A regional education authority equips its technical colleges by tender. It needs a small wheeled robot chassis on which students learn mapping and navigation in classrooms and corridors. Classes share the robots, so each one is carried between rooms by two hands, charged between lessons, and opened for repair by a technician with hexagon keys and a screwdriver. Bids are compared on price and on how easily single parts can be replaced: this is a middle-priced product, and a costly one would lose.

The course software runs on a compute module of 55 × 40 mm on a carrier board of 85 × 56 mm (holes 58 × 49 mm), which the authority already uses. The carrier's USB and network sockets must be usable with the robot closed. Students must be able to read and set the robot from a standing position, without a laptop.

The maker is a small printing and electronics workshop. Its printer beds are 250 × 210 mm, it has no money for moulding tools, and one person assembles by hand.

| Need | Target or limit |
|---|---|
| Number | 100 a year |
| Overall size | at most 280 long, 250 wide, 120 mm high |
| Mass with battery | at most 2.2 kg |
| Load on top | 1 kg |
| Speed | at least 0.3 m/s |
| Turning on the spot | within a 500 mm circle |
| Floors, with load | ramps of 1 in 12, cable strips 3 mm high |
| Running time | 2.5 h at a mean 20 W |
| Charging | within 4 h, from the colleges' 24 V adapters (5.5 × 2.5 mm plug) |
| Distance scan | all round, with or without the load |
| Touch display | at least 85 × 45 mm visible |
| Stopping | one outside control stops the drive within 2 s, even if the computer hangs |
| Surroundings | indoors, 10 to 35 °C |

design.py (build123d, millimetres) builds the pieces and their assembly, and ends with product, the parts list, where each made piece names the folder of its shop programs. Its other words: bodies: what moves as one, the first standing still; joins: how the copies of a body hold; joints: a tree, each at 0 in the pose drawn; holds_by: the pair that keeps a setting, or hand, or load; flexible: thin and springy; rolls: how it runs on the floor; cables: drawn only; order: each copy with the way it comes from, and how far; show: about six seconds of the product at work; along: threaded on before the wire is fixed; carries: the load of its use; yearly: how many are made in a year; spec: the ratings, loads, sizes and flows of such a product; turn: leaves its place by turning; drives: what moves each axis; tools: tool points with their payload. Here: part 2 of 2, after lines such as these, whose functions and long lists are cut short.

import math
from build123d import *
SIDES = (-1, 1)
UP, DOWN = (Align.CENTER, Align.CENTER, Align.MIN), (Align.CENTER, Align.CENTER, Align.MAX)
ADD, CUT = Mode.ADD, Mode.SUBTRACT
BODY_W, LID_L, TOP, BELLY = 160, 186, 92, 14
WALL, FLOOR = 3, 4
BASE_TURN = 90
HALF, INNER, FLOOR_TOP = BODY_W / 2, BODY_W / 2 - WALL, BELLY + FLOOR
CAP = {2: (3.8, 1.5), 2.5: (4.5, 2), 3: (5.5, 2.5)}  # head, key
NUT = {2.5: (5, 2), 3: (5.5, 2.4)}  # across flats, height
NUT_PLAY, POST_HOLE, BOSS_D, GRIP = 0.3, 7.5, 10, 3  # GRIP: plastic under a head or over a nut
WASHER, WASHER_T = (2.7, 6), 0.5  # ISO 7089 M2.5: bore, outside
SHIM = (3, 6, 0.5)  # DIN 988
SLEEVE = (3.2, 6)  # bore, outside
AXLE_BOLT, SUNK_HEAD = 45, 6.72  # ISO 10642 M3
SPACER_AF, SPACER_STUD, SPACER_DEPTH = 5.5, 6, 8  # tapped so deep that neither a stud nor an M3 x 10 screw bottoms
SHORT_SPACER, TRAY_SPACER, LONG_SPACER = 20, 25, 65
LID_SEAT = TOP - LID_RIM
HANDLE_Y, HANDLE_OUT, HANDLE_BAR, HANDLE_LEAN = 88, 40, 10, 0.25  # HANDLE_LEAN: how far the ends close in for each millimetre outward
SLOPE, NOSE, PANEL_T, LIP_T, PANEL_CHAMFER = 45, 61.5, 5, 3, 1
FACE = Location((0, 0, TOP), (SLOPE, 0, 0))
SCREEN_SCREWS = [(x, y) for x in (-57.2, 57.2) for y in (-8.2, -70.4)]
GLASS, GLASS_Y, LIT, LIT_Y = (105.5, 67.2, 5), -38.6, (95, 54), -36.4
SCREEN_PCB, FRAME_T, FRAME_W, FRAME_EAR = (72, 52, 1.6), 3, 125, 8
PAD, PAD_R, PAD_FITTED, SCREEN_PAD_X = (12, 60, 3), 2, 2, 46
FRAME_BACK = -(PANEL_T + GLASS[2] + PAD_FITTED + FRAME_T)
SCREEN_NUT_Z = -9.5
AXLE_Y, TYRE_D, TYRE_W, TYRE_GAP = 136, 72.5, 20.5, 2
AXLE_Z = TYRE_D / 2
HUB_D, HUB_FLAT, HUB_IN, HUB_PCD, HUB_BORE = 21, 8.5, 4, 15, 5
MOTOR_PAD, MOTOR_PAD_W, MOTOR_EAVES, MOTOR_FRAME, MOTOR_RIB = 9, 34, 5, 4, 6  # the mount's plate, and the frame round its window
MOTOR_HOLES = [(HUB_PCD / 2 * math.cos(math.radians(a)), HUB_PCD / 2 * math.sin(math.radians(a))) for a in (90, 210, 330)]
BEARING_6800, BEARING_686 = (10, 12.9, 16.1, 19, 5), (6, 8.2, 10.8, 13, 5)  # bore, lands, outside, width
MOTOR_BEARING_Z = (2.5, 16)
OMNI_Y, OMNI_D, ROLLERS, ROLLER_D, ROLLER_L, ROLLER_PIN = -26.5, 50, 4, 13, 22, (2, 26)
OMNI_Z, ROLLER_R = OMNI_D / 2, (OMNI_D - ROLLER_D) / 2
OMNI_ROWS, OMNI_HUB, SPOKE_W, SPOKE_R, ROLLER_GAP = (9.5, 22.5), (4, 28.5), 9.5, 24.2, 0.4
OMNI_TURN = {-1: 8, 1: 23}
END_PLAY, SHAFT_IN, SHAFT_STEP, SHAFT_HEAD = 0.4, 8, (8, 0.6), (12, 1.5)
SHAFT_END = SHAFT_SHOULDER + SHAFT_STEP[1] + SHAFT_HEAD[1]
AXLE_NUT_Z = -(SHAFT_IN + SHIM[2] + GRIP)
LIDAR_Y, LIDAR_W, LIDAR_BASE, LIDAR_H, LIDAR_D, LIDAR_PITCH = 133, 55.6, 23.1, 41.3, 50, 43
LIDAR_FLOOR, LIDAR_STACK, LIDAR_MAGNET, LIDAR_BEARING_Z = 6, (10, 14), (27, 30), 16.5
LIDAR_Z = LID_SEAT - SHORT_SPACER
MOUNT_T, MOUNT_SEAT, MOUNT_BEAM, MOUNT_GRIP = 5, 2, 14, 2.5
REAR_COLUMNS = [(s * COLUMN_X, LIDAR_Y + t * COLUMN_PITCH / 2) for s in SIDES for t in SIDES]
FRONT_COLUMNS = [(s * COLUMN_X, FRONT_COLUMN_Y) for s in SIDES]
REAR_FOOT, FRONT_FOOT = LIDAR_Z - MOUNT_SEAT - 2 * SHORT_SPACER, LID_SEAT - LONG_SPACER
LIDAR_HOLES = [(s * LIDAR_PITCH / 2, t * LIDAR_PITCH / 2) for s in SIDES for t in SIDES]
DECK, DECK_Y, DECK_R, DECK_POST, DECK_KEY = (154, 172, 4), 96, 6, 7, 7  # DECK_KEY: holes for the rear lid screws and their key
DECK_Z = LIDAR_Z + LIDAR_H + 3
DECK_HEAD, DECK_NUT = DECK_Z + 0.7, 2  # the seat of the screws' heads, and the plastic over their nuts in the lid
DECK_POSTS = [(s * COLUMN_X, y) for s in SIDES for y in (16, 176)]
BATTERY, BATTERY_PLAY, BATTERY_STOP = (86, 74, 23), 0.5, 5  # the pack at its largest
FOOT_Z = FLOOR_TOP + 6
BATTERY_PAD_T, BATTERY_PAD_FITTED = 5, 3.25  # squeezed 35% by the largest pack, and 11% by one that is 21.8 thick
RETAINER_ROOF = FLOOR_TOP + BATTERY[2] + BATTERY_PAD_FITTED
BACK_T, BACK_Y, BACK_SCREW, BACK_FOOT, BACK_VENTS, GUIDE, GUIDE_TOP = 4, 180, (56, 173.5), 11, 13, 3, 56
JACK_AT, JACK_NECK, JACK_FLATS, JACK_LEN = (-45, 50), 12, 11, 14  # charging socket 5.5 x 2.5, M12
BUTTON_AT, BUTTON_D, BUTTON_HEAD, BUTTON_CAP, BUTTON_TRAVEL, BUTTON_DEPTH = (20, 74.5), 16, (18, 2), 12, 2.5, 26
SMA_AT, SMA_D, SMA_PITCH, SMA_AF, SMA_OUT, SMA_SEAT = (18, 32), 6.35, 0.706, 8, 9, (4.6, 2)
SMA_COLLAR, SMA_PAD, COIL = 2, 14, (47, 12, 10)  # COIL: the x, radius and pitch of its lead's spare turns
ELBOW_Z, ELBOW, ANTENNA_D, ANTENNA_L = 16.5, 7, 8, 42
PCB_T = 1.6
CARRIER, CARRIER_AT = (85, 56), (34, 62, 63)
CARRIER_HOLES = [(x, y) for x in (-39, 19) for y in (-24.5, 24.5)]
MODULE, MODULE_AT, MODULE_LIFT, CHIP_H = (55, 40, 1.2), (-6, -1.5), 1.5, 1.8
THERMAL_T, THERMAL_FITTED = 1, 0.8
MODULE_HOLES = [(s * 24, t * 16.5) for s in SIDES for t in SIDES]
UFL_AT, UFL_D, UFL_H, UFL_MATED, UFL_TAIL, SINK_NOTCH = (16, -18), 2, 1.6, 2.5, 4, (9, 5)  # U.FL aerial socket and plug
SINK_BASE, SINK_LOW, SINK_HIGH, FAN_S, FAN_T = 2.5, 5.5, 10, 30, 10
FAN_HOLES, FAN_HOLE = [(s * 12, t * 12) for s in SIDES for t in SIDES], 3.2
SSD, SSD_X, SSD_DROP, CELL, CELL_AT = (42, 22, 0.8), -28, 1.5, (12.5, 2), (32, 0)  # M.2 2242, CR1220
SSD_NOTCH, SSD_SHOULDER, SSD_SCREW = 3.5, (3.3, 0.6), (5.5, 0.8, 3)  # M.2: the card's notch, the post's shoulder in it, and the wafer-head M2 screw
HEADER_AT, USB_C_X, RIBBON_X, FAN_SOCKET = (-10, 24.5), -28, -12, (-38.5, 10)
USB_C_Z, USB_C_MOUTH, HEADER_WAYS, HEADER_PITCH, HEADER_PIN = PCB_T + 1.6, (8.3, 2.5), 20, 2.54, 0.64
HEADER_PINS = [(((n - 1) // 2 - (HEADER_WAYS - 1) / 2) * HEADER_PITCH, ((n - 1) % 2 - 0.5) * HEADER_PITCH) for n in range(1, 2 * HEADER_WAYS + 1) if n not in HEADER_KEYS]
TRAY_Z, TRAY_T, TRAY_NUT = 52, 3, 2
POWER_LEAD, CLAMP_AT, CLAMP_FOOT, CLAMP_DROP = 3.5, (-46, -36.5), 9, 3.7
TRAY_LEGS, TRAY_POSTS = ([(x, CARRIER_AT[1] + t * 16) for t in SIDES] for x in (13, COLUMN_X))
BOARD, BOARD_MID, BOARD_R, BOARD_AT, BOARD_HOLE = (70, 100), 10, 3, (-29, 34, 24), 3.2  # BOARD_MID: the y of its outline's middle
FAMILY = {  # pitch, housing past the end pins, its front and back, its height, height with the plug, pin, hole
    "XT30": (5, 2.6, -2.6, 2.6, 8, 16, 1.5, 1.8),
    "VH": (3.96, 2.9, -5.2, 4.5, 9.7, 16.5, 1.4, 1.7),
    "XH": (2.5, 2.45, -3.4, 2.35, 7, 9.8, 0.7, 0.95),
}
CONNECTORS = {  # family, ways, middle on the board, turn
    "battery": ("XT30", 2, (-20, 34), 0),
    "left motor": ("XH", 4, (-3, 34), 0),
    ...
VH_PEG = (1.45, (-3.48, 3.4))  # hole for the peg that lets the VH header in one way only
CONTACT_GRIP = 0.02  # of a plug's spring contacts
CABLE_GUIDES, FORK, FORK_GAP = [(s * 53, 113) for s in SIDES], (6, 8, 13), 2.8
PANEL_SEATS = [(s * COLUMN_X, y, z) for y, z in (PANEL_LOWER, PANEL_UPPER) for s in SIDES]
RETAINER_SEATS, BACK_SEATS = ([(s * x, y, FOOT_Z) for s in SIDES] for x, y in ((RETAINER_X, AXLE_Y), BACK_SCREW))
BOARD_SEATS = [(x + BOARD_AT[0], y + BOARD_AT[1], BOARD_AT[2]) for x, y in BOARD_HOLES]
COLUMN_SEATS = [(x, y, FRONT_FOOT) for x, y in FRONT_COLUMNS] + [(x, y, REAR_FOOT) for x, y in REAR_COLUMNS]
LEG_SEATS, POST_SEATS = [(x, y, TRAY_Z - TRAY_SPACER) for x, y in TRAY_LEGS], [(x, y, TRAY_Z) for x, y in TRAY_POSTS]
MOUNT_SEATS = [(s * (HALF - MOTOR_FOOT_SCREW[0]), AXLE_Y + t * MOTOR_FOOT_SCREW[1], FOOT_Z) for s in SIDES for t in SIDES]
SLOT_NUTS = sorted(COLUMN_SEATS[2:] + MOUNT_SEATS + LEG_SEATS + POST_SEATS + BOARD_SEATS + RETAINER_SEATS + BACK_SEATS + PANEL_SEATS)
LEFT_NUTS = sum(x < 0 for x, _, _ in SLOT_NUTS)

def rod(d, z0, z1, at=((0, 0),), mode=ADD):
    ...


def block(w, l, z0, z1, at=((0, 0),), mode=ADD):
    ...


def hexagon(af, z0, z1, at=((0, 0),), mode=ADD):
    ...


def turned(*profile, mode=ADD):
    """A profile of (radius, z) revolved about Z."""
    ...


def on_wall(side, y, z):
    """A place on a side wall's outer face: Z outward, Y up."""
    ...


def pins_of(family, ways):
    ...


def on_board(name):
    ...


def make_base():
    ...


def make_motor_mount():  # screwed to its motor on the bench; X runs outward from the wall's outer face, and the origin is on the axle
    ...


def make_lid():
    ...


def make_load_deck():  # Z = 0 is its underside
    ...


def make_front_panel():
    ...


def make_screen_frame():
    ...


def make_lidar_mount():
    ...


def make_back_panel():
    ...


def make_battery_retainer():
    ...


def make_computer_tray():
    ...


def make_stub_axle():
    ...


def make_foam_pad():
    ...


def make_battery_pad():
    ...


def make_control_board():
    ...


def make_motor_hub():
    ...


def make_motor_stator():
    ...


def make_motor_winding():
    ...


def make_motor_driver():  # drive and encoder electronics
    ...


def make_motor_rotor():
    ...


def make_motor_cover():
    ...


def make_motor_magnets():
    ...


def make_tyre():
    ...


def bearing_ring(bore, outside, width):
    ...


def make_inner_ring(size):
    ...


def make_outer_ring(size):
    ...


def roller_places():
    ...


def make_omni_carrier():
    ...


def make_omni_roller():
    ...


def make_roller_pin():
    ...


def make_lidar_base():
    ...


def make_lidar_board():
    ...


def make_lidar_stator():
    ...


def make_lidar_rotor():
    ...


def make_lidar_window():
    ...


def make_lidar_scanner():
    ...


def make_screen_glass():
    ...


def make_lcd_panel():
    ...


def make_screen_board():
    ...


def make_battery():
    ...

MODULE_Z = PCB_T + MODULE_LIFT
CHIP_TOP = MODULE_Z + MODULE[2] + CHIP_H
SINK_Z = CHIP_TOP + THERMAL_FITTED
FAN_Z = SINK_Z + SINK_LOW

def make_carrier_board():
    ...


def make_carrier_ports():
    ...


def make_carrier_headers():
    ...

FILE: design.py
def make_cell_clip():
    room, sheet = CELL[0] + 0.4, 0.25
    with BuildPart() as clip:
        block(room, room + 2 * sheet, -CELL[1] - 0.4 - sheet, 0, [(-sheet, 0)])
        block(room, room, -CELL[1] - 0.4, 0, mode=CUT)
        block(room / 3, 3, -CELL[1] - 0.4, CONTACT_GRIP - CELL[1])  # sprung contact
        block(5, 3, -sheet, 0, [(0, s * (room + sheet + 3) / 2) for s in SIDES])  # solder tabs
    return clip.part


def make_compute_module():
    with BuildPart() as module:
        with BuildSketch():
            RectangleRounded(*MODULE[:2], 3)
        extrude(amount=MODULE[2])
        rod(2.7, 0, MODULE[2], MODULE_HOLES, CUT)
        block(17, 17, MODULE[2], MODULE[2] + CHIP_H)
        block(10, 15, MODULE[2], MODULE[2] + 1, [(-15, 0)])
        block(12, 12, MODULE[2], MODULE[2] + 1.2, [(17, 3)])
        rod(UFL_D, MODULE[2], MODULE[2] + UFL_H, [UFL_AT])
    return module.part


def make_thermal_pad():
    with BuildPart() as pad:
        block(17, 17, 0, THERMAL_T)
    return pad.part


def make_heat_sink():
    with BuildPart() as sink:
        block(*MODULE[:2], 0, SINK_HIGH)
        with Locations((0, 0, SINK_BASE)):
            with GridLocations(0, 3, 1, 9):
                Box(MODULE[0], 1.8, SINK_HIGH, align=UP, mode=CUT)
        block(FAN_S + 1, FAN_S + 1, SINK_LOW, SINK_HIGH, mode=CUT)
        block(*SINK_NOTCH, 0, SINK_HIGH, [(UFL_AT[0], (SINK_NOTCH[1] - MODULE[1]) / 2)], CUT)  # the aerial plug is pressed on through this cut-out
        block(5, 4.2, SINK_BASE, SINK_LOW, FAN_HOLES)
        rod(2.5, 0, SINK_LOW, FAN_HOLES, CUT)
        rod(5, -THERMAL_FITTED - CHIP_H, 0, MODULE_HOLES)
        rod(2.5, -THERMAL_FITTED - CHIP_H, 5, MODULE_HOLES, CUT)
    return sink.part


def make_fan_frame():
    with BuildPart() as frame:
        with BuildSketch():
            RectangleRounded(FAN_S, FAN_S, 2.5)
            Circle(FAN_S / 2 - 1.2, mode=CUT)
            with Locations(*FAN_HOLES):
                Circle(FAN_HOLE / 2, mode=CUT)
        extrude(amount=FAN_T)
        rod(16, 0, 1.8)
        with PolarLocations(10.8, 3, 30):
            Box(7, 2.5, 1.8, align=UP)
        rod(3, 1.8, FAN_T - 2)
    return frame.part


def make_fan_rotor():
    with BuildPart() as rotor:
        with Locations(*[Rot(0, 0, 360 * k / 7) * Location((10.5, 0, 5.8), (45, 0, 0)) for k in range(7)]):
            Box(8, 7, 0.6)
        rod(FAN_S - 3.4, 0, FAN_T, mode=Mode.INTERSECT)
        rod(16, 2.2, FAN_T - 0.5)
        rod(3.1, 2.2, FAN_T - 1.9, mode=CUT)
    return rotor.part


def make_ssd():
    with BuildPart() as ssd:
        block(SSD[0] - 4, SSD[1], -SSD[2], 0, [(SSD[0] / 2 - 2, 0)])
        block(4, SSD[1] - 2, -SSD[2], 0, [(SSD[0] - 2, 0)])
        rod(SSD_NOTCH, -SSD[2], 0, mode=CUT)
        block(18, 14, -SSD[2] - 1.2, -SSD[2], [(15, 0)])
        block(8, 8, -SSD[2] - 1, -SSD[2], [(31, 0)])
    return ssd.part


def make_coin_cell():
    with BuildPart() as cell:
        rod(CELL[0], -CELL[1], 0)
        chamfer(cell.edges().sort_by(Axis.Z)[-1], 0.3)
    return cell.part


# ---------------------------------------------------------------- panel parts (bought); Z = 0 is the wall's outer face

def make_button_body():
    with BuildPart() as body:
        rod(BUTTON_HEAD[0], 0, BUTTON_HEAD[1])
        chamfer(body.edges().sort_by(Axis.Z)[-1], 0.8)
        rod(BUTTON_D, -15, 0)
        rod(BUTTON_D - 2, -BUTTON_DEPTH, 0)
        block(0.5, 2.8, -BUTTON_DEPTH - 7, -BUTTON_DEPTH, [(-4, 0), (0, 0), (4, 0), (0, -4), (0, 4)])
        rod(BUTTON_CAP + 2.4, BUTTON_HEAD[1] - 0.6, BUTTON_HEAD[1], mode=CUT)
        rod(BUTTON_CAP + 0.2, BUTTON_HEAD[1] - 2.5 - BUTTON_TRAVEL, BUTTON_HEAD[1], mode=CUT)
    return body.part


def make_button_lamp():
    with BuildPart() as ring:
        rod(BUTTON_CAP + 2.4, BUTTON_HEAD[1] - 0.6, BUTTON_HEAD[1])
        rod(BUTTON_CAP + 0.2, 0, BUTTON_HEAD[1], mode=CUT)
    return ring.part


def make_button_cap():
    with BuildPart() as cap:
        rod(BUTTON_CAP, BUTTON_HEAD[1] - 2.5, BUTTON_HEAD[1] + 0.3)
        fillet(cap.edges().sort_by(Axis.Z)[-1], 0.25)
    return cap.part


def panel_nut(af, d, z0, z1):
    with BuildPart() as nut:
        hexagon(af, z0, z1)
        rod(d, z0, z1, mode=CUT)
    return nut.part


def make_button_nut():
    return panel_nut(18, BUTTON_D, -WALL - 3, -WALL)


def make_sma_bulkhead():
    with BuildPart() as jack:
        rod(SMA_D, -WALL, SMA_OUT)
        hexagon(SMA_AF, -WALL - SMA_COLLAR, -WALL)
        rod(4, -WALL - 10, -WALL)
        rod(SMA_SEAT[0], SMA_OUT - SMA_SEAT[1], SMA_OUT, mode=CUT)
    return jack.part


def make_sma_washer():
    with BuildPart() as washer:
        rod(10, 0, 0.6)
        rod(SMA_D + 0.15, 0, 0.6, mode=CUT)
    return washer.part


def make_sma_nut():
    return panel_nut(SMA_AF, SMA_D, 0.6, 2.4)


def make_antenna_elbow():
    with BuildPart() as elbow:
        hexagon(SMA_AF, 4.5, 12)
        turned((0, 4.5), (4, 4.5), (4.7, 5), (4.7, 11.5), (4, 12), (0, 12), mode=Mode.INTERSECT)
        rod(SMA_D, 4.5, SMA_OUT + 1, mode=CUT)
        rod(SMA_SEAT[0] - 0.05, SMA_OUT - SMA_SEAT[1], SMA_OUT + 1)  # outer contact, which the coupling draws onto the socket's floor
        rod(5.5, 12, ELBOW_Z)
        with Locations((0, 0, ELBOW_Z)):
            Box(ELBOW, ELBOW, ELBOW)
    return elbow.part


def make_antenna_sleeve():
    with BuildPart() as sleeve:
        with BuildSketch(Plane((ELBOW / 2, 0, ELBOW_Z), (0, 1, 0), (1, 0, 0))):
            Circle(ANTENNA_D / 2)
        extrude(amount=ANTENNA_L - ELBOW / 2)
        fillet(sleeve.edges().filter_by(GeomType.CIRCLE).sort_by(Axis.X)[-1], 2.5)
    return sleeve.part


def make_charge_socket():
    with BuildPart() as socket:
        rod(JACK_NECK, -JACK_LEN, 0)
        block(JACK_NECK, JACK_FLATS, -JACK_LEN, 0, mode=Mode.INTERSECT)
        rod(13.8, 0, 2)
        chamfer(socket.edges().group_by(Axis.Z)[-1], 0.5)
        rod(6.3, -8, 2, mode=CUT)
        rod(2.45, -8, 1)
        block(2.2, 0.4, -JACK_LEN - 4.5, -JACK_LEN, [(0, 0), (0, -4), (0, 4)])
    return socket.part


def make_charge_nut():
    return panel_nut(14, JACK_NECK, -BACK_T - 4.3, -BACK_T)


# ---------------------------------------------------------------- plugs and sockets (bought)

def housing(family, ways, less, z0, z1, mode=ADD):
    """A connector's outline, with two cut corners that key it."""
    pitch, end, front, back = FAMILY[family][:4]
    with BuildSketch(Plane.XY.offset(z0)) as outline:
        with Locations((0, (front + back) / 2)):
            Rectangle((ways - 1) * pitch + 2 * (end - less), back - front - 2 * less)
        if less or family == "XT30":
            chamfer(outline.vertices().group_by(Axis.X if family == "XT30" else Axis.Y)[0], 0.9)
    extrude(outline.sketch, amount=z1 - z0, mode=mode)


def make_socket(family, ways):
    high, _, pin = FAMILY[family][4:7]
    with BuildPart() as socket:
        housing(family, ways, 0, 0, high)
        housing(family, ways, 0.7, 2, high, CUT)
        rod(pin, -PCB_T - 1.5, high - 1, pins_of(family, ways))
        if family == "VH":
            rod(VH_PEG[0] - 0.2, -PCB_T, 0, [VH_PEG[1]])
    return socket.part


def make_plug(family, ways):
    high, mated, pin = FAMILY[family][4:7]
    with BuildPart() as plug:
        housing(family, ways, 0.7, 2, mated)
        housing(family, ways, 0, high + 1, mated)
        rod(pin, 2, high, pins_of(family, ways), CUT)
    return plug.part


def make_usb_c_plug():  # angled
    with BuildPart() as plug:
        with BuildSketch(Plane.XZ):
            SlotOverall(USB_C_MOUTH[0] + CONTACT_GRIP, USB_C_MOUTH[1] + CONTACT_GRIP)
        extrude(amount=-6)
        with BuildSketch(Plane.XZ):
            RectangleRounded(13, 6.5, 2)
        extrude(amount=12)
    return plug.part


def make_cable_clamp():
    with BuildPart() as clamp:
        with BuildSketch(Plane.YZ):
            Circle(POWER_LEAD / 2 + 1)
            with Locations((0, -CLAMP_DROP)):
                Rectangle(CLAMP_FOOT, 1.4, align=(Align.CENTER, Align.MIN))
            Circle(POWER_LEAD / 2, mode=CUT)
            Rectangle(0.7 * POWER_LEAD, POWER_LEAD, align=(Align.CENTER, Align.MIN), mode=CUT)
        extrude(amount=CLAMP_FOOT / 2, both=True)
    return clamp.part


def make_link_plug():
    with BuildPart() as plug:
        block(HEADER_WAYS * HEADER_PITCH, 6, 0, 9)
        block(HEADER_PIN - CONTACT_GRIP, HEADER_PIN - CONTACT_GRIP, 0, 6.5, HEADER_PINS, CUT)
    return plug.part


def make_aerial_plug():  # U.FL
    with BuildPart() as plug:
        rod(UFL_D + 0.8, 0.4, UFL_MATED)
        block(1.6, UFL_TAIL, UFL_MATED - 1.6, UFL_MATED, [(0, -UFL_TAIL / 2)])
        rod(UFL_D - CONTACT_GRIP, 0, UFL_H, mode=CUT)
    return plug.part


# ---------------------------------------------------------------- fasteners (bought)

def make_screw(d, length):
    head, key = CAP[d]
    with BuildPart() as screw:
        turned((0, -length), (0.38 * d, -length), (d / 2, 0.12 * d - length), (d / 2, 0), (head / 2, 0), (head / 2, 0.9 * d), (head / 2 - 0.1 * d, d), (0, d))
        hexagon(key, 0.45 * d, d, mode=CUT)
    return screw.part


def make_fan_screw():  # ISO 7380 M2.5 x 14, whose low head clears the lid
    with BuildPart() as screw:
        turned((0, -14), (0.95, -14), (1.25, -13.7), (1.25, 0), (2.35, 0), (2.35, 0.2), (2.15, 0.6), (0.95, 1.4), (0, 1.4))
        hexagon(1.5, 0.3, 1.4, mode=CUT)
    return screw.part


def make_axle_bolt():
    with BuildPart() as bolt:
        turned((0, -AXLE_BOLT), (1.2, -AXLE_BOLT), (1.5, 0.3 - AXLE_BOLT), (1.5, 1.5 - SUNK_HEAD / 2), (SUNK_HEAD / 2, 0), (0, 0))
        hexagon(2, -1.3, 0, mode=CUT)
    return bolt.part


def make_drive_screw():
    head, high, length = SSD_SCREW
    with BuildPart() as screw:
        turned((0, -length), (0.76, -length), (1, 0.24 - length), (1, 0), (head / 2, 0), (head / 2, high), (0, high))
        for w, l in ((2.2, 0.5), (0.5, 2.2)):
            block(w, l, 0.1, high, mode=CUT)
    return screw.part


def make_nut(d):
    return panel_nut(NUT[d][0], d, 0, NUT[d][1])


def make_spacer(length):
    with BuildPart() as spacer:
        rod(1.18 * SPACER_AF, 0, length)
        chamfer(spacer.edges().filter_by(GeomType.CIRCLE), 0.4)
        hexagon(SPACER_AF, 0, length, mode=Mode.INTERSECT)
        rod(3, length - SPACER_DEPTH, length, mode=CUT)
        turned((0, -SPACER_STUD), (1.2, -SPACER_STUD), (1.5, 0.3 - SPACER_STUD), (1.5, 0), (0, 0))
    return spacer.part


def make_sleeve():  # stands between the lidar's mount and the lid
    return bearing_ring(*SLEEVE, SHORT_SPACER)


def make_washer():
    return bearing_ring(*WASHER, WASHER_T)


def make_shim():  # spreads the stub axle's thrust on the plastic, and sets the wheel's end play
    return bearing_ring(*SHIM)


# ---------------------------------------------------------------- places

FLIP = Rot(180, 0, 0)
MOTORS = [on_wall(s, AXLE_Y, AXLE_Z) for s in SIDES]
MOUNTS = [Location((s * HALF, AXLE_Y, AXLE_Z), 90 - 90 * s) for s in SIDES]
AXLES = [on_wall(s, OMNI_Y, OMNI_Z) for s in SIDES]
OMNIS = [axle * Rot(0, 0, OMNI_TURN[s]) for axle, s in zip(AXLES, SIDES)]
ROLLER_PLACES = [omni * place for omni in OMNIS for place in roller_places()]
OMNI_BEARINGS = [axle * Pos(0, 0, z) for axle in AXLES for z in (OMNI_HUB[0], OMNI_HUB[1] - BEARING_686[4])]
LIDAR = Pos(0, LIDAR_Y, LIDAR_Z)
COMPUTER, CONTROL = Pos(*CARRIER_AT), Pos(*BOARD_AT)
COOLER = COMPUTER * Pos(*MODULE_AT)
UFL = COOLER * Pos(*UFL_AT, MODULE_Z + MODULE[2])
BUTTON, SMA = on_wall(1, *BUTTON_AT), on_wall(1, *SMA_AT)
JACK = Location((JACK_AT[0], BACK_Y + BACK_T, JACK_AT[1]), (-90, 0, 0))
SOCKETS = {name: CONTROL * on_board(name) for name in CONNECTORS}
USB_C = COMPUTER * Pos(USB_C_X, -CARRIER[1] / 2 - 0.5, USB_C_Z)
CLAMP = COMPUTER * Pos(*CLAMP_AT, USB_C_Z)
LINK = COMPUTER * Pos(*HEADER_AT, PCB_T + 2.5)

if __name__ == "__main__":
    hub, stator, winding, driver = make_motor_hub(), make_motor_stator(), make_motor_winding(), make_motor_driver()
    rotor, cover, magnets, tyre = make_motor_rotor(), make_motor_cover(), make_motor_magnets(), make_tyre()
    inner_6800, outer_6800, inner_686, outer_686 = make_inner_ring(BEARING_6800), make_outer_ring(BEARING_6800), make_inner_ring(BEARING_686), make_outer_ring(BEARING_686)
    carrier, roller, pin, axle, pad = make_omni_carrier(), make_omni_roller(), make_roller_pin(), make_stub_axle(), make_foam_pad()
    m3x10, axle_bolt, m25x6, m25x10 = make_screw(3, 10), make_axle_bolt(), make_screw(2.5, 6), make_screw(2.5, 10)
    nut, small_nut, fan_screw = make_nut(3), make_nut(2.5), make_fan_screw()
    mount, washer, shim = make_motor_mount(), make_washer(), make_shim()
    m3x25, m3x30, sleeve = make_screw(3, 25), make_screw(3, 30), make_sleeve()
    short_spacer, tray_spacer, long_spacer = make_spacer(SHORT_SPACER), make_spacer(TRAY_SPACER), make_spacer(LONG_SPACER)
    motor_socket, motor_plug = make_socket("XH", 4), make_plug("XH", 4)
    assembly = Compound(children=[
        Rot(0, 0, BASE_TURN) * make_base(),  # Base-1
        *[at * mount for at in MOUNTS],  # Motor mount
        Pos(0, 0, TOP) * make_lid(),  # Lid-1
        Pos(0, 0, DECK_Z) * make_load_deck(),  # Load deck-1
        FACE * make_front_panel(),  # Front panel-1
        FACE * make_screen_frame(),  # Screen frame-1
        LIDAR * make_lidar_mount(),  # Lidar mount-1
        Pos(0, BACK_Y, 0) * make_back_panel(),  # Back panel-1
        Pos(0, AXLE_Y, FOOT_Z) * make_battery_retainer(),  # Battery retainer-1
        Pos(*CARRIER_AT[:2], TRAY_Z) * make_computer_tray(),  # Computer tray-1
        CONTROL * make_control_board(),  # Control board-1
        *[at * axle for at in AXLES],  # Stub axle
        *[FACE * Pos(s * SCREEN_PAD_X, GLASS_Y, FRAME_BACK + FRAME_T) * pad for s in SIDES],  # Foam pad
        Location((0, AXLE_Y, RETAINER_ROOF - BATTERY_PAD_T), (0, 0, 90)) * make_battery_pad(),  # Battery pad-1
        *[at * hub for at in MOTORS],  # Motor hub
        *[at * stator for at in MOTORS],  # Motor stator
        *[at * winding for at in MOTORS],  # Motor winding
        *[at * driver for at in MOTORS],  # Motor driver and encoder
        *[at * rotor for at in MOTORS],  # Motor rotor
        *[at * cover for at in MOTORS],  # Motor end cover
        *[at * magnets for at in MOTORS],  # Motor magnet ring
        *[at * tyre for at in MOTORS],  # Tyre
        *[at * Pos(0, 0, MOTOR_BEARING_Z[0]) * inner_6800 for at in MOTORS],  # Motor main bearing inner
        *[at * Pos(0, 0, MOTOR_BEARING_Z[0]) * outer_6800 for at in MOTORS],  # Motor main bearing outer
        *[at * Pos(0, 0, MOTOR_BEARING_Z[1]) * inner_686 for at in MOTORS],  # Motor end bearing inner
        *[at * Pos(0, 0, MOTOR_BEARING_Z[1]) * outer_686 for at in MOTORS],  # Motor end bearing outer
        *[at * carrier for at in OMNIS],  # Omni carrier
        *[at * roller for at in ROLLER_PLACES],  # Omni roller
        *[at * pin for at in ROLLER_PLACES],  # Roller pin
        *[at * inner_686 for at in OMNI_BEARINGS],  # Omni bearing inner
        *[at * outer_686 for at in OMNI_BEARINGS],  # Omni bearing outer
        LIDAR * make_lidar_base(),  # Lidar base-1
        LIDAR * make_lidar_window(),  # Lidar window-1
        LIDAR * make_lidar_scanner(),  # Lidar scanner-1
        LIDAR * make_lidar_board(),  # Lidar board-1
        LIDAR * make_lidar_stator(),  # Lidar stator-1
        LIDAR * make_lidar_rotor(),  # Lidar rotor-1
        LIDAR * Pos(0, 0, LIDAR_BEARING_Z) * inner_6800,  # Lidar bearing inner-1
        LIDAR * Pos(0, 0, LIDAR_BEARING_Z) * outer_6800,  # Lidar bearing outer-1
        FACE * make_screen_glass(),  # Screen-1
        FACE * make_lcd_panel(),  # LCD panel-1
        FACE * make_screen_board(),  # Screen board-1
        Pos(0, AXLE_Y, FLOOR_TOP) * make_battery(),  # Battery-1
        COMPUTER * make_carrier_board(),  # Carrier board-1
        COMPUTER * make_carrier_ports(),  # Carrier ports-1
        COMPUTER * make_carrier_headers(),  # Carrier headers-1
        COOLER * Pos(0, 0, MODULE_Z) * make_compute_module(),  # Compute module-1
        COOLER * Pos(0, 0, CHIP_TOP) * make_thermal_pad(),  # Thermal pad-1
        COOLER * Pos(0, 0, SINK_Z) * make_heat_sink(),  # Heat sink-1
        COOLER * Pos(0, 0, FAN_Z) * make_fan_frame(),  # Fan frame-1
        COOLER * Pos(0, 0, FAN_Z) * make_fan_rotor(),  # Fan rotor-1
        COMPUTER * Pos(SSD_X, MODULE_AT[1], -SSD_DROP) * make_ssd(),  # Solid-state drive-1
        COMPUTER * Pos(*CELL_AT) * make_cell_clip(),  # Cell clip-1
        COMPUTER * Pos(*CELL_AT) * make_coin_cell(),  # Clock cell-1
        BUTTON * make_button_body(),  # Power switch-1
        BUTTON * make_button_lamp(),  # Power switch ring-1
        BUTTON * make_button_cap(),  # Power button-1
        BUTTON * make_button_nut(),  # Power switch nut-1
        SMA * make_sma_bulkhead(),  # SMA bulkhead-1
        SMA * make_sma_washer(),  # SMA washer-1
        SMA * make_sma_nut(),  # SMA nut-1
        SMA * make_antenna_elbow(),  # Antenna elbow-1
        SMA * make_antenna_sleeve(),  # Antenna-1
        JACK * make_charge_socket(),  # Charging socket-1
        JACK * make_charge_nut(),  # Charging socket nut-1
        SOCKETS["battery"] * make_socket("XT30", 2),  # Battery socket-1
        SOCKETS["battery"] * make_plug("XT30", 2),  # Battery plug-1
        *[SOCKETS[name] * motor_socket for name in ("left motor", "right motor")],  # Motor socket
        *[SOCKETS[name] * motor_plug for name in ("left motor", "right motor")],  # Motor plug
        SOCKETS["supply"] * make_socket("VH", 2),  # Supply socket-1
        SOCKETS["supply"] * make_plug("VH", 2),  # Supply plug-1
        SOCKETS["lidar"] * make_socket("XH", 5),  # Lidar socket-1
        SOCKETS["lidar"] * make_plug("XH", 5),  # Lidar plug-1
        SOCKETS["link"] * make_socket("XH", 6),  # Link socket-1
        SOCKETS["link"] * make_plug("XH", 6),  # Link plug-1
        SOCKETS["button"] * make_socket("XH", 3),  # Switch socket-1
        SOCKETS["button"] * make_plug("XH", 3),  # Switch plug-1
        SOCKETS["charge"] * make_socket("XH", 2),  # Charge lead socket-1
        SOCKETS["charge"] * make_plug("XH", 2),  # Charge lead plug-1
        USB_C * make_usb_c_plug(),  # USB-C plug-1
        CLAMP * make_cable_clamp(),  # Cable clamp-1
        LINK * make_link_plug(),  # Header plug-1
        UFL * make_aerial_plug(),  # Aerial plug-1
        *[Pos(x, y, z) * long_spacer for x, y, z in COLUMN_SEATS[:2]],  # Spacer 65
        *[Pos(x, y, z) * short_spacer for z in (REAR_FOOT, REAR_FOOT + SHORT_SPACER) for x, y in REAR_COLUMNS],  # Spacer 20
        *[Pos(x, y, LIDAR_Z) * sleeve for x, y in REAR_COLUMNS],  # Lid sleeve
        *[Pos(x, y, z) * tray_spacer for x, y, z in LEG_SEATS],  # Spacer 25
        *[Pos(x, y, z - GRIP - NUT[3][1]) * nut for x, y, z in COLUMN_SEATS[:2]],  # Floor nut
        *[Pos(x, y, z - GRIP - NUT[3][1]) * nut for x, y, z in SLOT_NUTS],  # Post nut
        *[FACE * Pos(x, y, SCREEN_NUT_Z - NUT[3][1]) * nut for x, y in SCREEN_SCREWS],  # Screen nut
        *[Pos(x, y, TOP - DECK_NUT - NUT[3][1]) * nut for x, y in DECK_POSTS],  # Deck nut
        *[COMPUTER * Pos(x, y, -TRAY_NUT - NUT[2.5][1]) * small_nut for x, y in CARRIER_HOLES],  # Carrier nut
        *[Pos(x, y, LID_SEAT + GRIP) * m3x10 for x, y in FRONT_COLUMNS],  # Lid screw
        *[Pos(x, y, LID_SEAT + GRIP) * m3x30 for x, y in REAR_COLUMNS],  # Rear lid screw
        *[Pos(x, y, DECK_HEAD) * m3x25 for x, y in DECK_POSTS],  # Deck screw
        *[Pos(x, y, z + GRIP) * m3x10 for x, y, z in PANEL_SEATS],  # Panel screw
        *[FACE * Pos(x, y, -GRIP) * m3x10 for x, y in SCREEN_SCREWS],  # Screen screw
        *[Pos(x, y, z + GRIP) * m3x10 for x, y, z in BACK_SEATS],  # Back screw
        *[Pos(x, y, z + GRIP) * m3x10 for x, y, z in RETAINER_SEATS],  # Retainer screw, nylon patch
        *[Pos(x, y, z + GRIP) * m3x10 for x, y, z in MOUNT_SEATS],  # Mount screw, nylon patch
        *[Pos(x, y, TRAY_Z + TRAY_T) * m3x10 for x, y in TRAY_LEGS + TRAY_POSTS],  # Tray screw
        *[Pos(x, y, z + PCB_T) * m3x10 for x, y, z in BOARD_SEATS],  # Board screw
        *[COMPUTER * Pos(x, y, PCB_T) * m25x6 for x, y in CARRIER_HOLES],  # Carrier screw
        *[LIDAR * Pos(x, y, -MOUNT_GRIP) * FLIP * m25x6 for x, y in LIDAR_HOLES],  # Lidar screw, nylon patch
        *[at * Pos(x, y, -MOTOR_PAD) * FLIP * washer for at in MOTORS for x, y in MOTOR_HOLES],  # Motor washer
        *[at * Pos(x, y, -MOTOR_PAD - WASHER_T) * FLIP * m25x10 for at in MOTORS for x, y in MOTOR_HOLES],  # Motor screw, nylon patch
        *[COOLER * Pos(x, y, 0) * FLIP * m25x10 for x, y in MODULE_HOLES],  # Cooler screw
        *[COOLER * Pos(x, y, FAN_Z + FAN_T) * fan_screw for x, y in FAN_HOLES],  # Fan screw
        COMPUTER * Pos(SSD_X, MODULE_AT[1], -SSD_DROP - SSD[2]) * FLIP * make_drive_screw(),  # Drive screw-1
        *[at * Pos(0, 0, -SHAFT_IN) * FLIP * shim for at in AXLES],  # Axle shim
        *[at * Location((0, 0, AXLE_NUT_Z - NUT[3][1]), 90) * nut for at in AXLES],  # Axle nut
        *[at * Pos(0, 0, SHAFT_END) * axle_bolt for at in AXLES],  # Axle bolt, nylon patch
    ])


# ---------------------------------------------------------------- product

def point(place, x=0, y=0, z=0):
    return [round(v, 3) for v in (place * Pos(x, y, z)).position]


def way(place, x=0, y=0, z=1):
    return [round(v, 5) for v in (place * Pos(x, y, z)).position - place.position]


def copies(name, *numbers):
    """Copies 1 to n of a piece, or those from the first number to the second."""
    first, last = numbers if len(numbers) == 2 else (1, numbers[0])
    return [f"{name}-{k}" for k in range(first, last + 1)]


def printed(folder, finish="#5f50aa plastic"):
    return {"folder": folder, "material": "PETG", "finish": finish}


def bought(name, material, finish, grams, *threads):
    return {"bought": name, "material": material, "finish": finish, "grams": grams, **({"threads": list(threads)} if threads else {})}


def thread(male, d, pitch, z0, z1, at=(0, 0)):
    return {"male": male, "d": d, "pitch": pitch, "from": [*at, z0], "to": [*at, z1]}


def spacer(length, grams):
    return bought(f"brass hexagon spacer M3 x {length} with a 6 mm stud, tapped 8 deep", "brass", "brass", grams, thread(True, 3, 0.5, 0, -SPACER_STUD), thread(False, 3, 0.5, length, length - SPACER_DEPTH))


def put(names, source=(0, 0, 1), travel=100):
    return {"put": names if isinstance(names, list) else [names], "from": list(source), "travel": travel}


def lead(d, finish, *stations):
    """A cable on the frame; each station is a point and the direction there."""
    return {"d": d, "finish": finish, "through": [["frame", list(at), list(heading)] for at, heading in stations]}


def through_fork(k):
    x, y = CABLE_GUIDES[k]
    return [((x, y + t * FORK[1] / 2, FLOOR_TOP + FORK[2] - 2), NY) for t in (1, -1)]


def spare_turns():
    """The aerial lead's spare length, coiled in the free bay beside its bulkhead, a quarter turn at a time."""
    x, r, pitch = COIL
    return [((x - r * dy, SMA_AT[0] - r + r * dx, SMA_AT[1] + (7 - k) * pitch / 4), (dx, dy, 0)) for k, (dx, dy, _) in enumerate(2 * (NY, NX, Y, X))]


def plug_top(name, x=0):
    return point(SOCKETS[name], x, 0, FAMILY[CONNECTORS[name][0]][5])


HUB_MOTOR = "direct-drive servo hub motor DDSM210 with tyre, driver and 4096-count encoder, 11 to 22 V, 0.5 A, 0.25 N m"
OMNI_WHEEL = "double-row omni wheel 50 mm with 8 rollers and two 686 ball bearings"
SCANNER = "360 degree lidar RPLIDAR C1 with its motor and encoder, 5 V 1.2 W"
DISPLAY = "4.3 inch DSI touch display 800 x 480, 3.3 V 1.2 W"
BASEBOARD = "compute module carrier board 85 x 56, 5 V"
FAN = "axial fan 30 x 30 x 10, 5 V 0.7 W, 7 m3/h"
SWITCH = "panel push button 16 mm, latching, flush, 3 A, lit 5 V"
PIGTAIL = "SMA bulkhead socket with 0.2 m coaxial lead"
AERIAL = "right-angle SMA antenna 2.4 and 5 GHz, 40 mm"
DC_SOCKET = "DC-099 charging socket 5.5 x 2.5 with M12 neck, 24 V 5 A"
STEEL = "stainless steel"
WHEELS = (("left", 1, -1), ("right", 2, 1))
MOTOR_FIXED = ("Motor hub", "Motor stator", "Motor winding", "Motor driver and encoder", "Motor main bearing inner", "Motor end bearing inner")
MOTOR_TURNING = ("Motor rotor", "Motor end cover", "Motor magnet ring", "Tyre", "Motor main bearing outer", "Motor end bearing outer")
LIDAR_FIXED = ["Lidar base-1", "Lidar window-1", "Lidar board-1", "Lidar stator-1", "Lidar bearing inner-1"]
LIDAR_TURNING = ["Lidar scanner-1", "Lidar rotor-1", "Lidar bearing outer-1"]
LEADS = ("Battery", "Supply", "Lidar", "Link", "Switch", "Charge lead")
BOARD_SOCKETS = [f"{name} socket-1" for name in LEADS] + copies("Motor socket", 2)
BOARD_PLUGS = [f"{name} plug-1" for name in LEADS] + copies("Motor plug", 2)
X, Y, Z, NX, NY, NZ = (1, 0, 0), (0, 1, 0), (0, 0, 1), (-1, 0, 0), (0, -1, 0), (0, 0, -1)
OUT, IN = way(FACE), way(FACE, z=-1)
PER_WHEEL = 2 * ROLLERS
BATTERY_TOP = FLOOR_TOP + BATTERY[2]


def rollers_of(n, name="Omni roller"):
    return copies(name, PER_WHEEL * (n - 1) + 1, PER_WHEEL * n)


product = {
    "name": "Differential-drive mobile robot",
    "yearly": 100,
    "pieces": {
        "Base": printed("base"),
        "Motor mount": printed("motor_mount"),
        "Lid": printed("lid"),
        "Load deck": printed("load_deck"),
        "Front panel": printed("front_panel"),
        "Screen frame": printed("screen_frame"),
        "Lidar mount": printed("lidar_mount"),
        "Back panel": printed("back_panel"),
        "Battery retainer": printed("battery_retainer"),
        "Computer tray": printed("computer_tray"),
        "Control board": {"folder": "control_board", "material": "FR4", "finish": "green plastic"},
        "Stub axle": {"folder": "stub_axle", "material": "stainless steel 304", "finish": STEEL},
        "Foam pad": {"folder": "foam_pad", "material": "foam", "finish": "black foam"},
        "Battery pad": {"folder": "battery_pad", "material": "foam", "finish": "black foam"},
        "Motor hub": bought(HUB_MOTOR, "aluminium", "aluminium", 14, *[thread(False, 2.5, 0.45, -HUB_IN, TYRE_GAP - 0.3, at) for at in MOTOR_HOLES]),
        "Motor stator": bought(HUB_MOTOR, "electrical steel", "steel", 53),
        "Motor winding": bought(HUB_MOTOR, "copper", "copper", 35),
        "Motor driver and encoder": bought(HUB_MOTOR, "FR4", "green plastic", 5),
        "Motor rotor": bought(HUB_MOTOR, "aluminium", "#242426 paint", 36),
        "Motor end cover": bought(HUB_MOTOR, "aluminium", "#242426 paint", 16),
        "Motor magnet ring": bought(HUB_MOTOR, "neodymium magnet", "nickel", 26),
        "Tyre": bought(HUB_MOTOR, "rubber", "black rubber", 23),
        "Motor main bearing inner": bought(HUB_MOTOR, "bearing steel", "steel", 1.8),
        "Motor main bearing outer": bought(HUB_MOTOR, "bearing steel", "steel", 3.6),
        "Motor end bearing inner": bought(HUB_MOTOR, "bearing steel", "steel", 0.8),
        "Motor end bearing outer": bought(HUB_MOTOR, "bearing steel", "steel", 1.8),
        "Omni carrier": bought(OMNI_WHEEL, "PA6", "#7c7c80 plastic", 17),
        "Omni roller": bought(OMNI_WHEEL, "TPU on a nylon core", "#303133 plastic", 2.6),
        "Roller pin": bought(OMNI_WHEEL, "steel", "steel", 0.6),
        "Omni bearing inner": bought(OMNI_WHEEL, "bearing steel", "steel", 0.8),
        "Omni bearing outer": bought(OMNI_WHEEL, "bearing steel", "steel", 1.8),
        "Lidar base": bought(SCANNER, "PC", "black plastic", 45, *[thread(False, 2.5, 0.45, 0, 4.5, at) for at in LIDAR_HOLES]),
        "Lidar window": bought(SCANNER, "PC", "#121214 plastic", 12),
        "Lidar scanner": bought(SCANNER, "PC", "dark grey plastic", 28),
        "Lidar board": bought(SCANNER, "FR4", "green plastic", 5),
        "Lidar stator": bought(SCANNER, "electrical steel", "steel", 11),
        "Lidar rotor": bought(SCANNER, "neodymium magnet", "nickel", 3.6),
        "Lidar bearing inner": bought(SCANNER, "bearing steel", "steel", 1.8),
        "Lidar bearing outer": bought(SCANNER, "bearing steel", "steel", 3.6),
        "Screen": bought(DISPLAY, "LCD module", "black plastic", 62),
        "LCD panel": bought(DISPLAY, "LCD module", "#d4d8f0 plastic", 12),
        "Screen board": bought(DISPLAY, "FR4", "blue plastic", 16),
        "Battery": bought("lithium-ion battery pack 4S1P 21700, 14.4 V 4.5 Ah, with protection board, balancer and thermistor", "cells in a PVC sleeve", "blue plastic", 295),

        "Carrier board": bought(BASEBOARD, "FR4", "blue plastic", 20, thread(False, 2, 0.4, -SSD_DROP - SSD_SHOULDER[1], PCB_T, (SSD_X, MODULE_AT[1]))),
        "Carrier ports": {**bought(BASEBOARD, "nickel steel", "nickel", 12), "inside": "black plastic"},
        "Carrier headers": bought(BASEBOARD, "PA6", "black plastic", 7),
        "Cell clip": {**bought("retainer clip for a 12 mm coin cell", "phosphor bronze", "nickel", 0.4), "flexible": True},
        "Compute module": bought("compute module CM5 Lite, 8 GB, wireless, 5 V 8 W", "FR4", "green plastic", 12),
        "Thermal pad": bought("self-adhesive thermal pad 17 x 17 x 1", "silicone rubber", "light grey plastic", 0.7),
        "Heat sink": bought("finned heat sink 55 x 40 x 10 for the compute module, with a cut-out over its aerial socket", "aluminium", "black paint", 34,
                            *[thread(False, 2.5, 0.45, -THERMAL_FITTED - CHIP_H, 5, at) for at in MODULE_HOLES], *[thread(False, 2.5, 0.45, SINK_LOW, 0, at) for at in FAN_HOLES]),
        "Fan frame": bought(FAN, "PBT", "black plastic", 5),
        "Fan rotor": bought(FAN, "PBT", "dark grey plastic", 3.5),
        "Solid-state drive": bought("M.2 2242 NVMe solid-state drive", "FR4", "black plastic", 4),
        "Clock cell": bought("lithium coin cell CR1220, 3 V, 0.038 Ah", "steel", "steel", 0.8),
        "Power switch": bought(SWITCH, "stainless steel 304", STEEL, 13.5, thread(True, BUTTON_D, 1, 0, -15)),
        "Power switch ring": bought(SWITCH, "PC", "#a8a0ff plastic", 0.1),
        "Power button": bought(SWITCH, "stainless steel 304", STEEL, 2.3),
        "Power switch nut": bought(SWITCH, "brass", "nickel", 2.4, thread(False, BUTTON_D, 1, -WALL, -WALL - 3)),
        "SMA bulkhead": bought(PIGTAIL, "brass", "nickel", 4, thread(True, SMA_D, SMA_PITCH, -WALL, SMA_OUT)),
        "SMA washer": bought("SMA lock washer 1/4", "brass", "nickel", 0.2),
        "SMA nut": bought("SMA panel nut 1/4-36", "brass", "nickel", 0.4, thread(False, SMA_D, SMA_PITCH, 0.6, 2.4)),
        "Antenna elbow": bought(AERIAL, "brass", "nickel", 5, thread(False, SMA_D, SMA_PITCH, 4.5, SMA_OUT)),
        "Antenna": bought(AERIAL, "TPE", "black plastic", 2),
        "Charging socket": bought(DC_SOCKET, "PA6", "black plastic", 2.6, thread(True, JACK_NECK, 1, 0, -JACK_LEN)),
        "Charging socket nut": bought(DC_SOCKET, "brass", "nickel", 2, thread(False, JACK_NECK, 1, -BACK_T, -BACK_T - 4.3)),
        "Battery socket": bought("XT30UPB-M board connector, 15 A", "PA6", "yellow plastic", 1),
        "Battery plug": bought("XT30U-F lead plug, 15 A", "PA6", "yellow plastic", 1.2),
        "Motor socket": bought("JST XH 4-way header, 3 A", "PA6", "white plastic", 0.4),
        "Motor plug": bought("JST XH 4-way plug, 3 A", "PA6", "white plastic", 0.4),
        "Supply socket": bought("JST VH 2-way shrouded header, 10 A", "PA6", "white plastic", 0.9),
        "Supply plug": bought("JST VH 2-way plug, 10 A", "PA6", "white plastic", 0.9),
        "Lidar socket": bought("JST XH 5-way header, 3 A", "PA6", "white plastic", 0.5),
        "Lidar plug": bought("JST XH 5-way plug, 3 A", "PA6", "white plastic", 0.5),
        "Link socket": bought("JST XH 6-way header, 3 A", "PA6", "white plastic", 0.6),
        "Link plug": bought("JST XH 6-way plug, 3 A", "PA6", "white plastic", 0.6),
        "Switch socket": bought("JST XH 3-way header, 3 A", "PA6", "white plastic", 0.3),
        "Switch plug": bought("JST XH 3-way plug, 3 A", "PA6", "white plastic", 0.3),
        "Charge lead socket": bought("JST XH 2-way header, 3 A", "PA6", "white plastic", 0.2),
        "Charge lead plug": bought("JST XH 2-way plug, 3 A", "PA6", "white plastic", 0.2),
        "USB-C plug": bought("angled USB-C power plug, 5 A", "PVC", "black plastic", 3),
        "Cable clamp": bought("self-adhesive cable clamp for a 3.5 mm lead", "PA6", "white plastic", 0.3),
        "Header plug": bought("2 x 20 header plug, 2.54 pitch, keyed by two blanking pegs", "PBT", "black plastic", 3.5),
        "Aerial plug": bought("U.FL plug, crimped on the bulkhead's coaxial lead", "phosphor bronze", "brass", 0.1),
        "Spacer 65": spacer(LONG_SPACER, 14),
        "Spacer 20": spacer(SHORT_SPACER, 4.3),
        "Spacer 25": spacer(TRAY_SPACER, 5.4),
        "Lid sleeve": bought("plain aluminium sleeve 3.2 x 6 x 20", "aluminium", "aluminium", 1.1),
        **{f"{name} nut": {"bought": "ISO4032 M3"} for name in ("Floor", "Post", "Screen", "Axle", "Deck")},
        "Carrier nut": {"bought": "ISO4032 M2.5"},
        "Rear lid screw": {"bought": "ISO4762 M3x30", "finish": STEEL},
        "Deck screw": {"bought": "ISO4762 M3x25", "finish": STEEL},
        **{f"{name} screw": {"bought": "ISO4762 M3x10", "finish": STEEL} for name in ("Lid", "Panel", "Screen", "Back", "Tray", "Board")},
        **{f"{name} screw, nylon patch": {"bought": "ISO4762 M3x10", "finish": STEEL} for name in ("Retainer", "Mount")},
        **{name: {"bought": "ISO4762 M2.5x6", "finish": STEEL} for name in ("Carrier screw", "Lidar screw, nylon patch")},
        **{name: {"bought": "ISO4762 M2.5x10", "finish": STEEL} for name in ("Motor screw, nylon patch", "Cooler screw")},
        "Motor washer": {"bought": "ISO7089 M2.5"},
        "Fan screw": {"bought": "ISO7380 M2.5x14", "finish": STEEL},
        "Drive screw": bought("wafer-head screw M2 x 3 for M.2 cards, head 5.5, cross recess", "steel", "zinc steel", 0.2, thread(True, 2, 0.4, 0, -SSD_SCREW[2])),
        "Axle shim": bought("shim ring 3 x 6 x 0.5, steel, DIN 988", "steel", "steel", 0.083),
        "Axle bolt, nylon patch": {"bought": f"ISO10642 M3x{AXLE_BOLT}", "finish": STEEL},
    },
    "bodies": {
        "frame": ["Base-1"],
        **{f"{side} wheel": [f"{name}-{n}" for name in MOTOR_TURNING] for side, n, _ in WHEELS},
        **{f"{side} omni": [f"Omni carrier-{n}", *rollers_of(n, "Roller pin"), *copies("Omni bearing outer", 2 * n - 1, 2 * n)] for side, n, _ in WHEELS},
        **{f"roller {k}": [f"Omni roller-{k}"] for k in range(1, len(ROLLER_PLACES) + 1)},
        "scanner": LIDAR_TURNING,
        "fan": ["Fan rotor-1"],
        "button": ["Power button-1"],
    },
    "joins": [
        *[[socket, "Control board-1", "solder"] for socket in BOARD_SOCKETS],
        *[[plug, socket, "press"] for plug, socket in zip(BOARD_PLUGS, BOARD_SOCKETS)],
        ["USB-C plug-1", "Carrier ports-1", "press"],
        ["Header plug-1", "Carrier headers-1", "press"],
        ["Aerial plug-1", "Compute module-1", "press"],
        *[[nut, "Base-1", "snap"] for nut in copies("Post nut", len(SLOT_NUTS)) + copies("Floor nut", 2) + copies("Axle nut", 2)],
        *[[nut, "Screen frame-1", "snap"] for nut in copies("Screen nut", 4)],
        *[[nut, "Lid-1", "snap"] for nut in copies("Deck nut", 4)],
        *[[nut, "Computer tray-1", "snap"] for nut in copies("Carrier nut", 4)],
        ["Clock cell-1", "Cell clip-1", "clamp"],
        ["Carrier ports-1", "Carrier board-1", "solder"],
        ["Cell clip-1", "Carrier board-1", "solder"],
        ["Cable clamp-1", "Computer tray-1", "glue"],
        ["Thermal pad-1", "Compute module-1", "glue"],
        ["Power switch ring-1", "Power switch-1", "press"],
        *[[pad, "Screen frame-1", "glue"] for pad in copies("Foam pad", 2)],
        ["Battery pad-1", "Battery retainer-1", "glue"],
    ],
    "joints": [
        *[{"name": f"{side} wheel", "type": "hinge", "on": "frame", "moves": f"{side} wheel", "at": point(MOTORS[n - 1], z=TYRE_GAP + TYRE_W / 2), "axis": X} for side, n, _ in WHEELS],
        *[{"name": f"{side} omni", "type": "hinge", "on": "frame", "moves": f"{side} omni", "at": point(AXLES[n - 1], z=sum(OMNI_ROWS) / 2), "axis": X} for side, n, _ in WHEELS],
        *[{"name": f"roller {k + 1}", "type": "hinge", "on": f"{WHEELS[k // PER_WHEEL][0]} omni", "moves": f"roller {k + 1}", "at": point(at), "axis": way(at)} for k, at in enumerate(ROLLER_PLACES)],
        {"name": "scan", "type": "hinge", "on": "frame", "moves": "scanner", "at": point(LIDAR, z=LIDAR_BASE - 5), "axis": Z},
        {"name": "fan", "type": "hinge", "on": "frame", "moves": "fan", "at": point(COOLER, z=FAN_Z + FAN_T / 2), "axis": Z},
        # the switch's own spring returns the button, and its latch keeps it part-way in while the robot is on
        {"name": "power", "type": "slide", "on": "frame", "moves": "button", "at": point(BUTTON), "axis": NX, "range": [0, BUTTON_TRAVEL], "holds_by": ["Power button-1", "Power switch-1"]},
    ],
    "drives": [
        *[{"joint": f"{side} wheel", "by": [f"Motor stator-{n}", f"Motor rotor-{n}"], "rated": 0.25, "peak": 0.85, "speed": 98 * 6, "brake": False} for side, n, _ in WHEELS],
        {"joint": "scan", "by": ["Lidar stator-1", "Lidar rotor-1"], "rated": 0.002, "peak": 0.006, "speed": 3600, "brake": False},
    ],
    "rolls": {"along": NY, "wheels": [*[[f"{side} wheel", f"Tyre-{n}"] for side, n, _ in WHEELS], *[[f"{side} omni", *rollers_of(n)] for side, n, _ in WHEELS]]},
    "tools": [{"on": "Load deck-1", "at": [0, HANDLE_Y - 20, DECK_Z + DECK[2]], "payload_kg": 1}],
    "carries": [{"on": ["Load deck-1"], "newtons": 10}],
    # Supply rails
    #   battery, 12 to 16.8 V, 8 A at most: 4S pack > XT30 > 10 A fuse > main switch transistors, which the power button turns on and the controller holds on
    #   motors, 12 to 16.8 V, 2 x 2.8 A at stall: main switch > motor transistor > a 3 A fuse and an XH lead (AWG 22) to each hub motor
    #   5 V, 5 A: step-down converter > VH lead > the carrier's USB-C inlet; the lidar (0.25 A) and the button's lamp each have a resettable fuse
    #   3.3 V, 10 mA: main switch > regulator > controller
    #   charging, 24 V 1.2 A from an adapter: socket in the back panel > XH lead > blocking diode > charger (1.5 A, then 16.7 V, ends at 0.15 A) > 3 A fuse > XT30;
    #   it works with the robot off, the socket is dead without an adapter, and the controller senses the cord and doesn't drive off with it
    # Stopping
    #   commands cease: the controller has the motors brake and hold, with their rail on
    #   button released: it brakes them at once, and a timer cuts their rail about a second later whatever the program does;
    #   the computer is told to shut down, and the controller then lets the main switch go
    #   pack under 12.4 V, or off from the screen: the same, after which the controller stops the converter and sleeps (0.4 mA)
    # Loads and signals
    #   each hub motor has its driver, encoder and electric brake inside, on a serial port of the controller
    #   the lidar's serial line and the controller's pass through the link lead to the carrier's header
    #   screen: DSI ribbon from the carrier; fan: the carrier's fan socket; antenna: coaxial lead from the module's U.FL socket
    "cables": [
        *[lead(2.2, colour, ((x, y, BATTERY_TOP), Z), (((x + plug_top("battery", u)[0]) / 2, (y + plug_top("battery")[1]) / 2, 56), (-0.85, -0.55, 0)), (plug_top("battery", u), NZ)) for colour, x, y, u in (("red plastic", -28, 104, 2.5), ("black plastic", -31, 107, -2.5))],
        lead(2.8, "black rubber", (point(JACK, z=-JACK_LEN - 4.5), NY), ((-51, AXLE_Y, 54), NY), ((-51, 104, 52), NY), (plug_top("charge"), NZ)),
        lead(3, "black rubber", (point(MOTORS[0], z=8), X), ((-70, AXLE_Y, AXLE_Z), X), *through_fork(0), ((-44, 95, 34), (1, -0.6, 0.6)), ((-32, 79, 47), NY), (plug_top("left motor"), NZ)),
        lead(3, "black rubber", (point(MOTORS[1], z=8), NX), ((70, AXLE_Y, AXLE_Z), NX), *through_fork(1), ((39, 94, 29), NX), ((-4, 94, 42), (-1, 0, 0.3)), ((-18, 80, 47), NY), (plug_top("right motor"), NZ)),
        lead(POWER_LEAD, "black rubber", (plug_top("supply"), Z), (point(CLAMP, -18), X), (point(CLAMP), X), (point(USB_C, -6.5, -8), X)),
        lead(3, "grey plastic", (plug_top("link"), Z), ((-24, 42, 58), Y), ((-24, 72, 68), (0, 1, 0.3)), (point(LINK, -HEADER_WAYS / 2 * HEADER_PITCH, 0, 6), X)),
        lead(3, "black rubber", (point(LIDAR, -15, -LIDAR_W / 2, 5), NY), ((-38, 70, 62), (0, -1, -0.2)), ((-38, 32, 52), NY), (plug_top("lidar"), NZ)),
        lead(2.4, "black rubber", (point(BUTTON, z=-BUTTON_DEPTH - 7), NX), ((-30, 20, 76), NX), ((-59, 36, 48), NZ), (plug_top("button"), NZ)),
        lead(1.2, "grey plastic", (point(UFL, 0, -UFL_TAIL, UFL_MATED - 0.8), NY), ((48, 26, 61), (0.5, -0.6, -0.6)), *spare_turns(), (point(SMA, z=-WALL - 10), X)),
        lead(0.3, "white plastic", (point(COMPUTER, RIBBON_X, 0.5 - CARRIER[1] / 2, PCB_T + 1.2), NY), ((22, 24, 52), NZ), ((22, 13, 30), NY), ((22, 2, 50), Z), ((22, -7, 62), NY), (point(FACE, CARRIER_AT[0] + RIBBON_X, GLASS_Y + 2.5, -13), way(FACE, 0, -1, 0))),
        lead(1.4, "red plastic", (point(COOLER, -FAN_S / 2, 8, FAN_Z + 8), NX), (point(COMPUTER, -32, 8, FAN_Z + 7), NX), (point(COMPUTER, *FAN_SOCKET, PCB_T + 4.5), NZ)),
    ],
    "order": [
        # On plastic, M3 is seated with 0.1 N m (170 N: 11 MPa under a head, 13 under a nut) and M2.5 with 0.07 N m, or 0.15 on a washer
        # what shakes has a nylon patch, whose drag comes on top, as a liquid lock would crack PETG
        # the button and the charging socket come with their leads soldered and sleeved; their plugs pass the panel holes and the nuts
        # leads are laid as their plugs go in, and the controller is flashed before the lid goes on; its program isn't part of this design
        # base
        put("Base-1"),
        put(copies("Floor nut", 2), NZ, 20),
        put(copies("Post nut", LEFT_NUTS), X, 10),
        put(copies("Post nut", LEFT_NUTS + 1, len(SLOT_NUTS)), NX, 10),
        put(copies("Axle nut", 2), Z, 15),
        # wheels
        *[step for _, n, s in WHEELS for step in (
            {"group": f"drive {n}", "steps": [
                put(f"Motor mount-{n}"),
                put([f"{name}-{n}" for name in MOTOR_FIXED + MOTOR_TURNING], (s, 0, 0), 30),
                put(copies("Motor washer", 3 * n - 2, 3 * n), (-s, 0, 0), 15),
                put(copies("Motor screw, nylon patch", 3 * n - 2, 3 * n), (-s, 0, 0), 25)]},
            put(f"@drive {n}", (s, 0, 0), 30),
            put(copies("Mount screw, nylon patch", 2 * n - 1, 2 * n)),
            {"group": f"front wheel {n}", "steps": [
                put([f"Omni carrier-{n}", *rollers_of(n), *rollers_of(n, "Roller pin"), *copies("Omni bearing outer", 2 * n - 1, 2 * n), *copies("Omni bearing inner", 2 * n - 1, 2 * n)], (s, 0, 0), 30),
                put(f"Stub axle-{n}", (s, 0, 0), 45),
                put(f"Axle bolt, nylon patch-{n}", (s, 0, 0), 50),
                put(f"Axle shim-{n}", (-s, 0, 0), 10)]},
            put(f"@front wheel {n}", (s, 0, 0), 30))],
        # power button
        put(["Power switch-1", "Power switch ring-1", "Power button-1"], X, 40),
        put("Power switch nut-1", NX, 35),
        # battery, columns and lidar
        put("Battery-1"),
        {"group": "retainer", "steps": [put("Battery retainer-1"), put("Battery pad-1", NZ, 30)]},
        put("@retainer"),
        put(copies("Retainer screw, nylon patch", 2)),
        put(copies("Spacer 65", 2) + copies("Spacer 25", 2) + copies("Spacer 20", 4)),
        put(copies("Spacer 20", 5, 8)),
        {"group": "lidar", "steps": [put("Lidar mount-1"), put(LIDAR_FIXED + LIDAR_TURNING, Z, 20), put(copies("Lidar screw, nylon patch", 4), NZ, 15)]},
        put("@lidar"),
        # back panel
        {"group": "back", "steps": [put("Back panel-1"), put("Charging socket-1", Y, 25), put("Charging socket nut-1", NY, 25)]},
        put("@back"),
        put(copies("Back screw", 2)),
        # boards
        {"group": "control", "steps": [put("Control board-1"), put(BOARD_SOCKETS, Z, 15)]},
        put("@control"),
        put(copies("Board screw", 4)),
        {"group": "tray", "steps": [put("Computer tray-1"), put(copies("Carrier nut", 2), X, 10), put(copies("Carrier nut", 3, 4), NX, 10), put("Cable clamp-1", Z, 15)]},
        {"put": ["@tray"], "path": [[0, 0, 1], [-12, 0, 0], [0, 0, 60]]},
        put(copies("Tray screw", 4)),
        {"group": "computer", "steps": [
            put(["Carrier board-1", "Carrier ports-1", "Carrier headers-1"]),
            put("Cell clip-1", NZ, 10),
            put("Compute module-1", Z, 20),
            put("Thermal pad-1", Z, 20),
            put("Heat sink-1", Z, 20),
            put(copies("Cooler screw", 4), NZ, 15),
            put(["Fan frame-1", "Fan rotor-1"], Z, 20),
            put(copies("Fan screw", 4), Z, 15),
            {"put": ["Solid-state drive-1"], "turn": {"at": point(COMPUTER, SSD_X + SSD[0], 0, -SSD_DROP - SSD[2] / 2), "axis": Y, "angle": -2}, "path": [[-4, 0, 0], [0, 0, -15]]},
            put("Drive screw-1", NZ, 10),
            put("Clock cell-1", X, 20)]},
        {"put": ["@computer"], "path": [[-4, 0, 0], [0, 0, 50]]},
        put(copies("Carrier screw", 4), Z, 40),
        # wiring
        {"put": ["SMA bulkhead-1"], "path": [[-25, 0, 0], [0, -25, 0], [0, 0, 70]]},
        put("SMA washer-1", X, 15),
        put("SMA nut-1", X, 15),
        put("Aerial plug-1", Z, 30),
        put(BOARD_PLUGS[1:], Z, 70),
        {"put": ["USB-C plug-1"], "path": [[0, -8, 0], [0, 0, 40]]},
        put("Header plug-1", Z, 30),
        put("Battery plug-1", Z, 70),
        # enclosure
        {"group": "screen holder", "steps": [put("Screen frame-1", IN, 20), put(copies("Foam pad", 2), OUT, 20), put(copies("Screen nut", 4), IN, 15)]},
        {"group": "front", "steps": [put("Front panel-1", OUT, 20), put(["Screen-1", "LCD panel-1", "Screen board-1"], IN, 30), put("@screen holder", IN, 30), put(copies("Screen screw", 4), OUT, 15)]},
        put("@front"),
        put(copies("Panel screw", 4), Z, 40),
        put(copies("Lid sleeve", 4), Z, 40),
        {"group": "top", "steps": [put("Lid-1"), put(copies("Deck nut", 4), NZ, 15), put("Load deck-1", Z, 40), put(copies("Deck screw", 4), Z, 40)]},
        put("@top", Z, 40),
        put(copies("Lid screw", 2) + copies("Rear lid screw", 4), Z, 60),
        put(["Antenna elbow-1", "Antenna-1"], X, 20),
    ],
    "show": [
        {"move": {"power": BUTTON_TRAVEL}, "seconds": 0.4},
        {"move": {"scan": 360, "fan": 360}, "seconds": 0.6},
        {"move": {"roll": 400, "scan": 1800, "fan": 1800}, "seconds": 2.2},
        {"move": {"scan": 2160, "fan": 2160}, "seconds": 0.6},
        {"move": {"roll": 0, "scan": 3600, "fan": 3600}, "seconds": 2.2},
    ],
    "spec": {"grams": 1990, "size": [2 * (HALF + HANDLE_OUT), LID_L + NOSE, DECK_Z + DECK[2]], "volts": 14.4, "watts": 20, "run_hours": 2.5},  # mass, mean power and running time are estimates
}
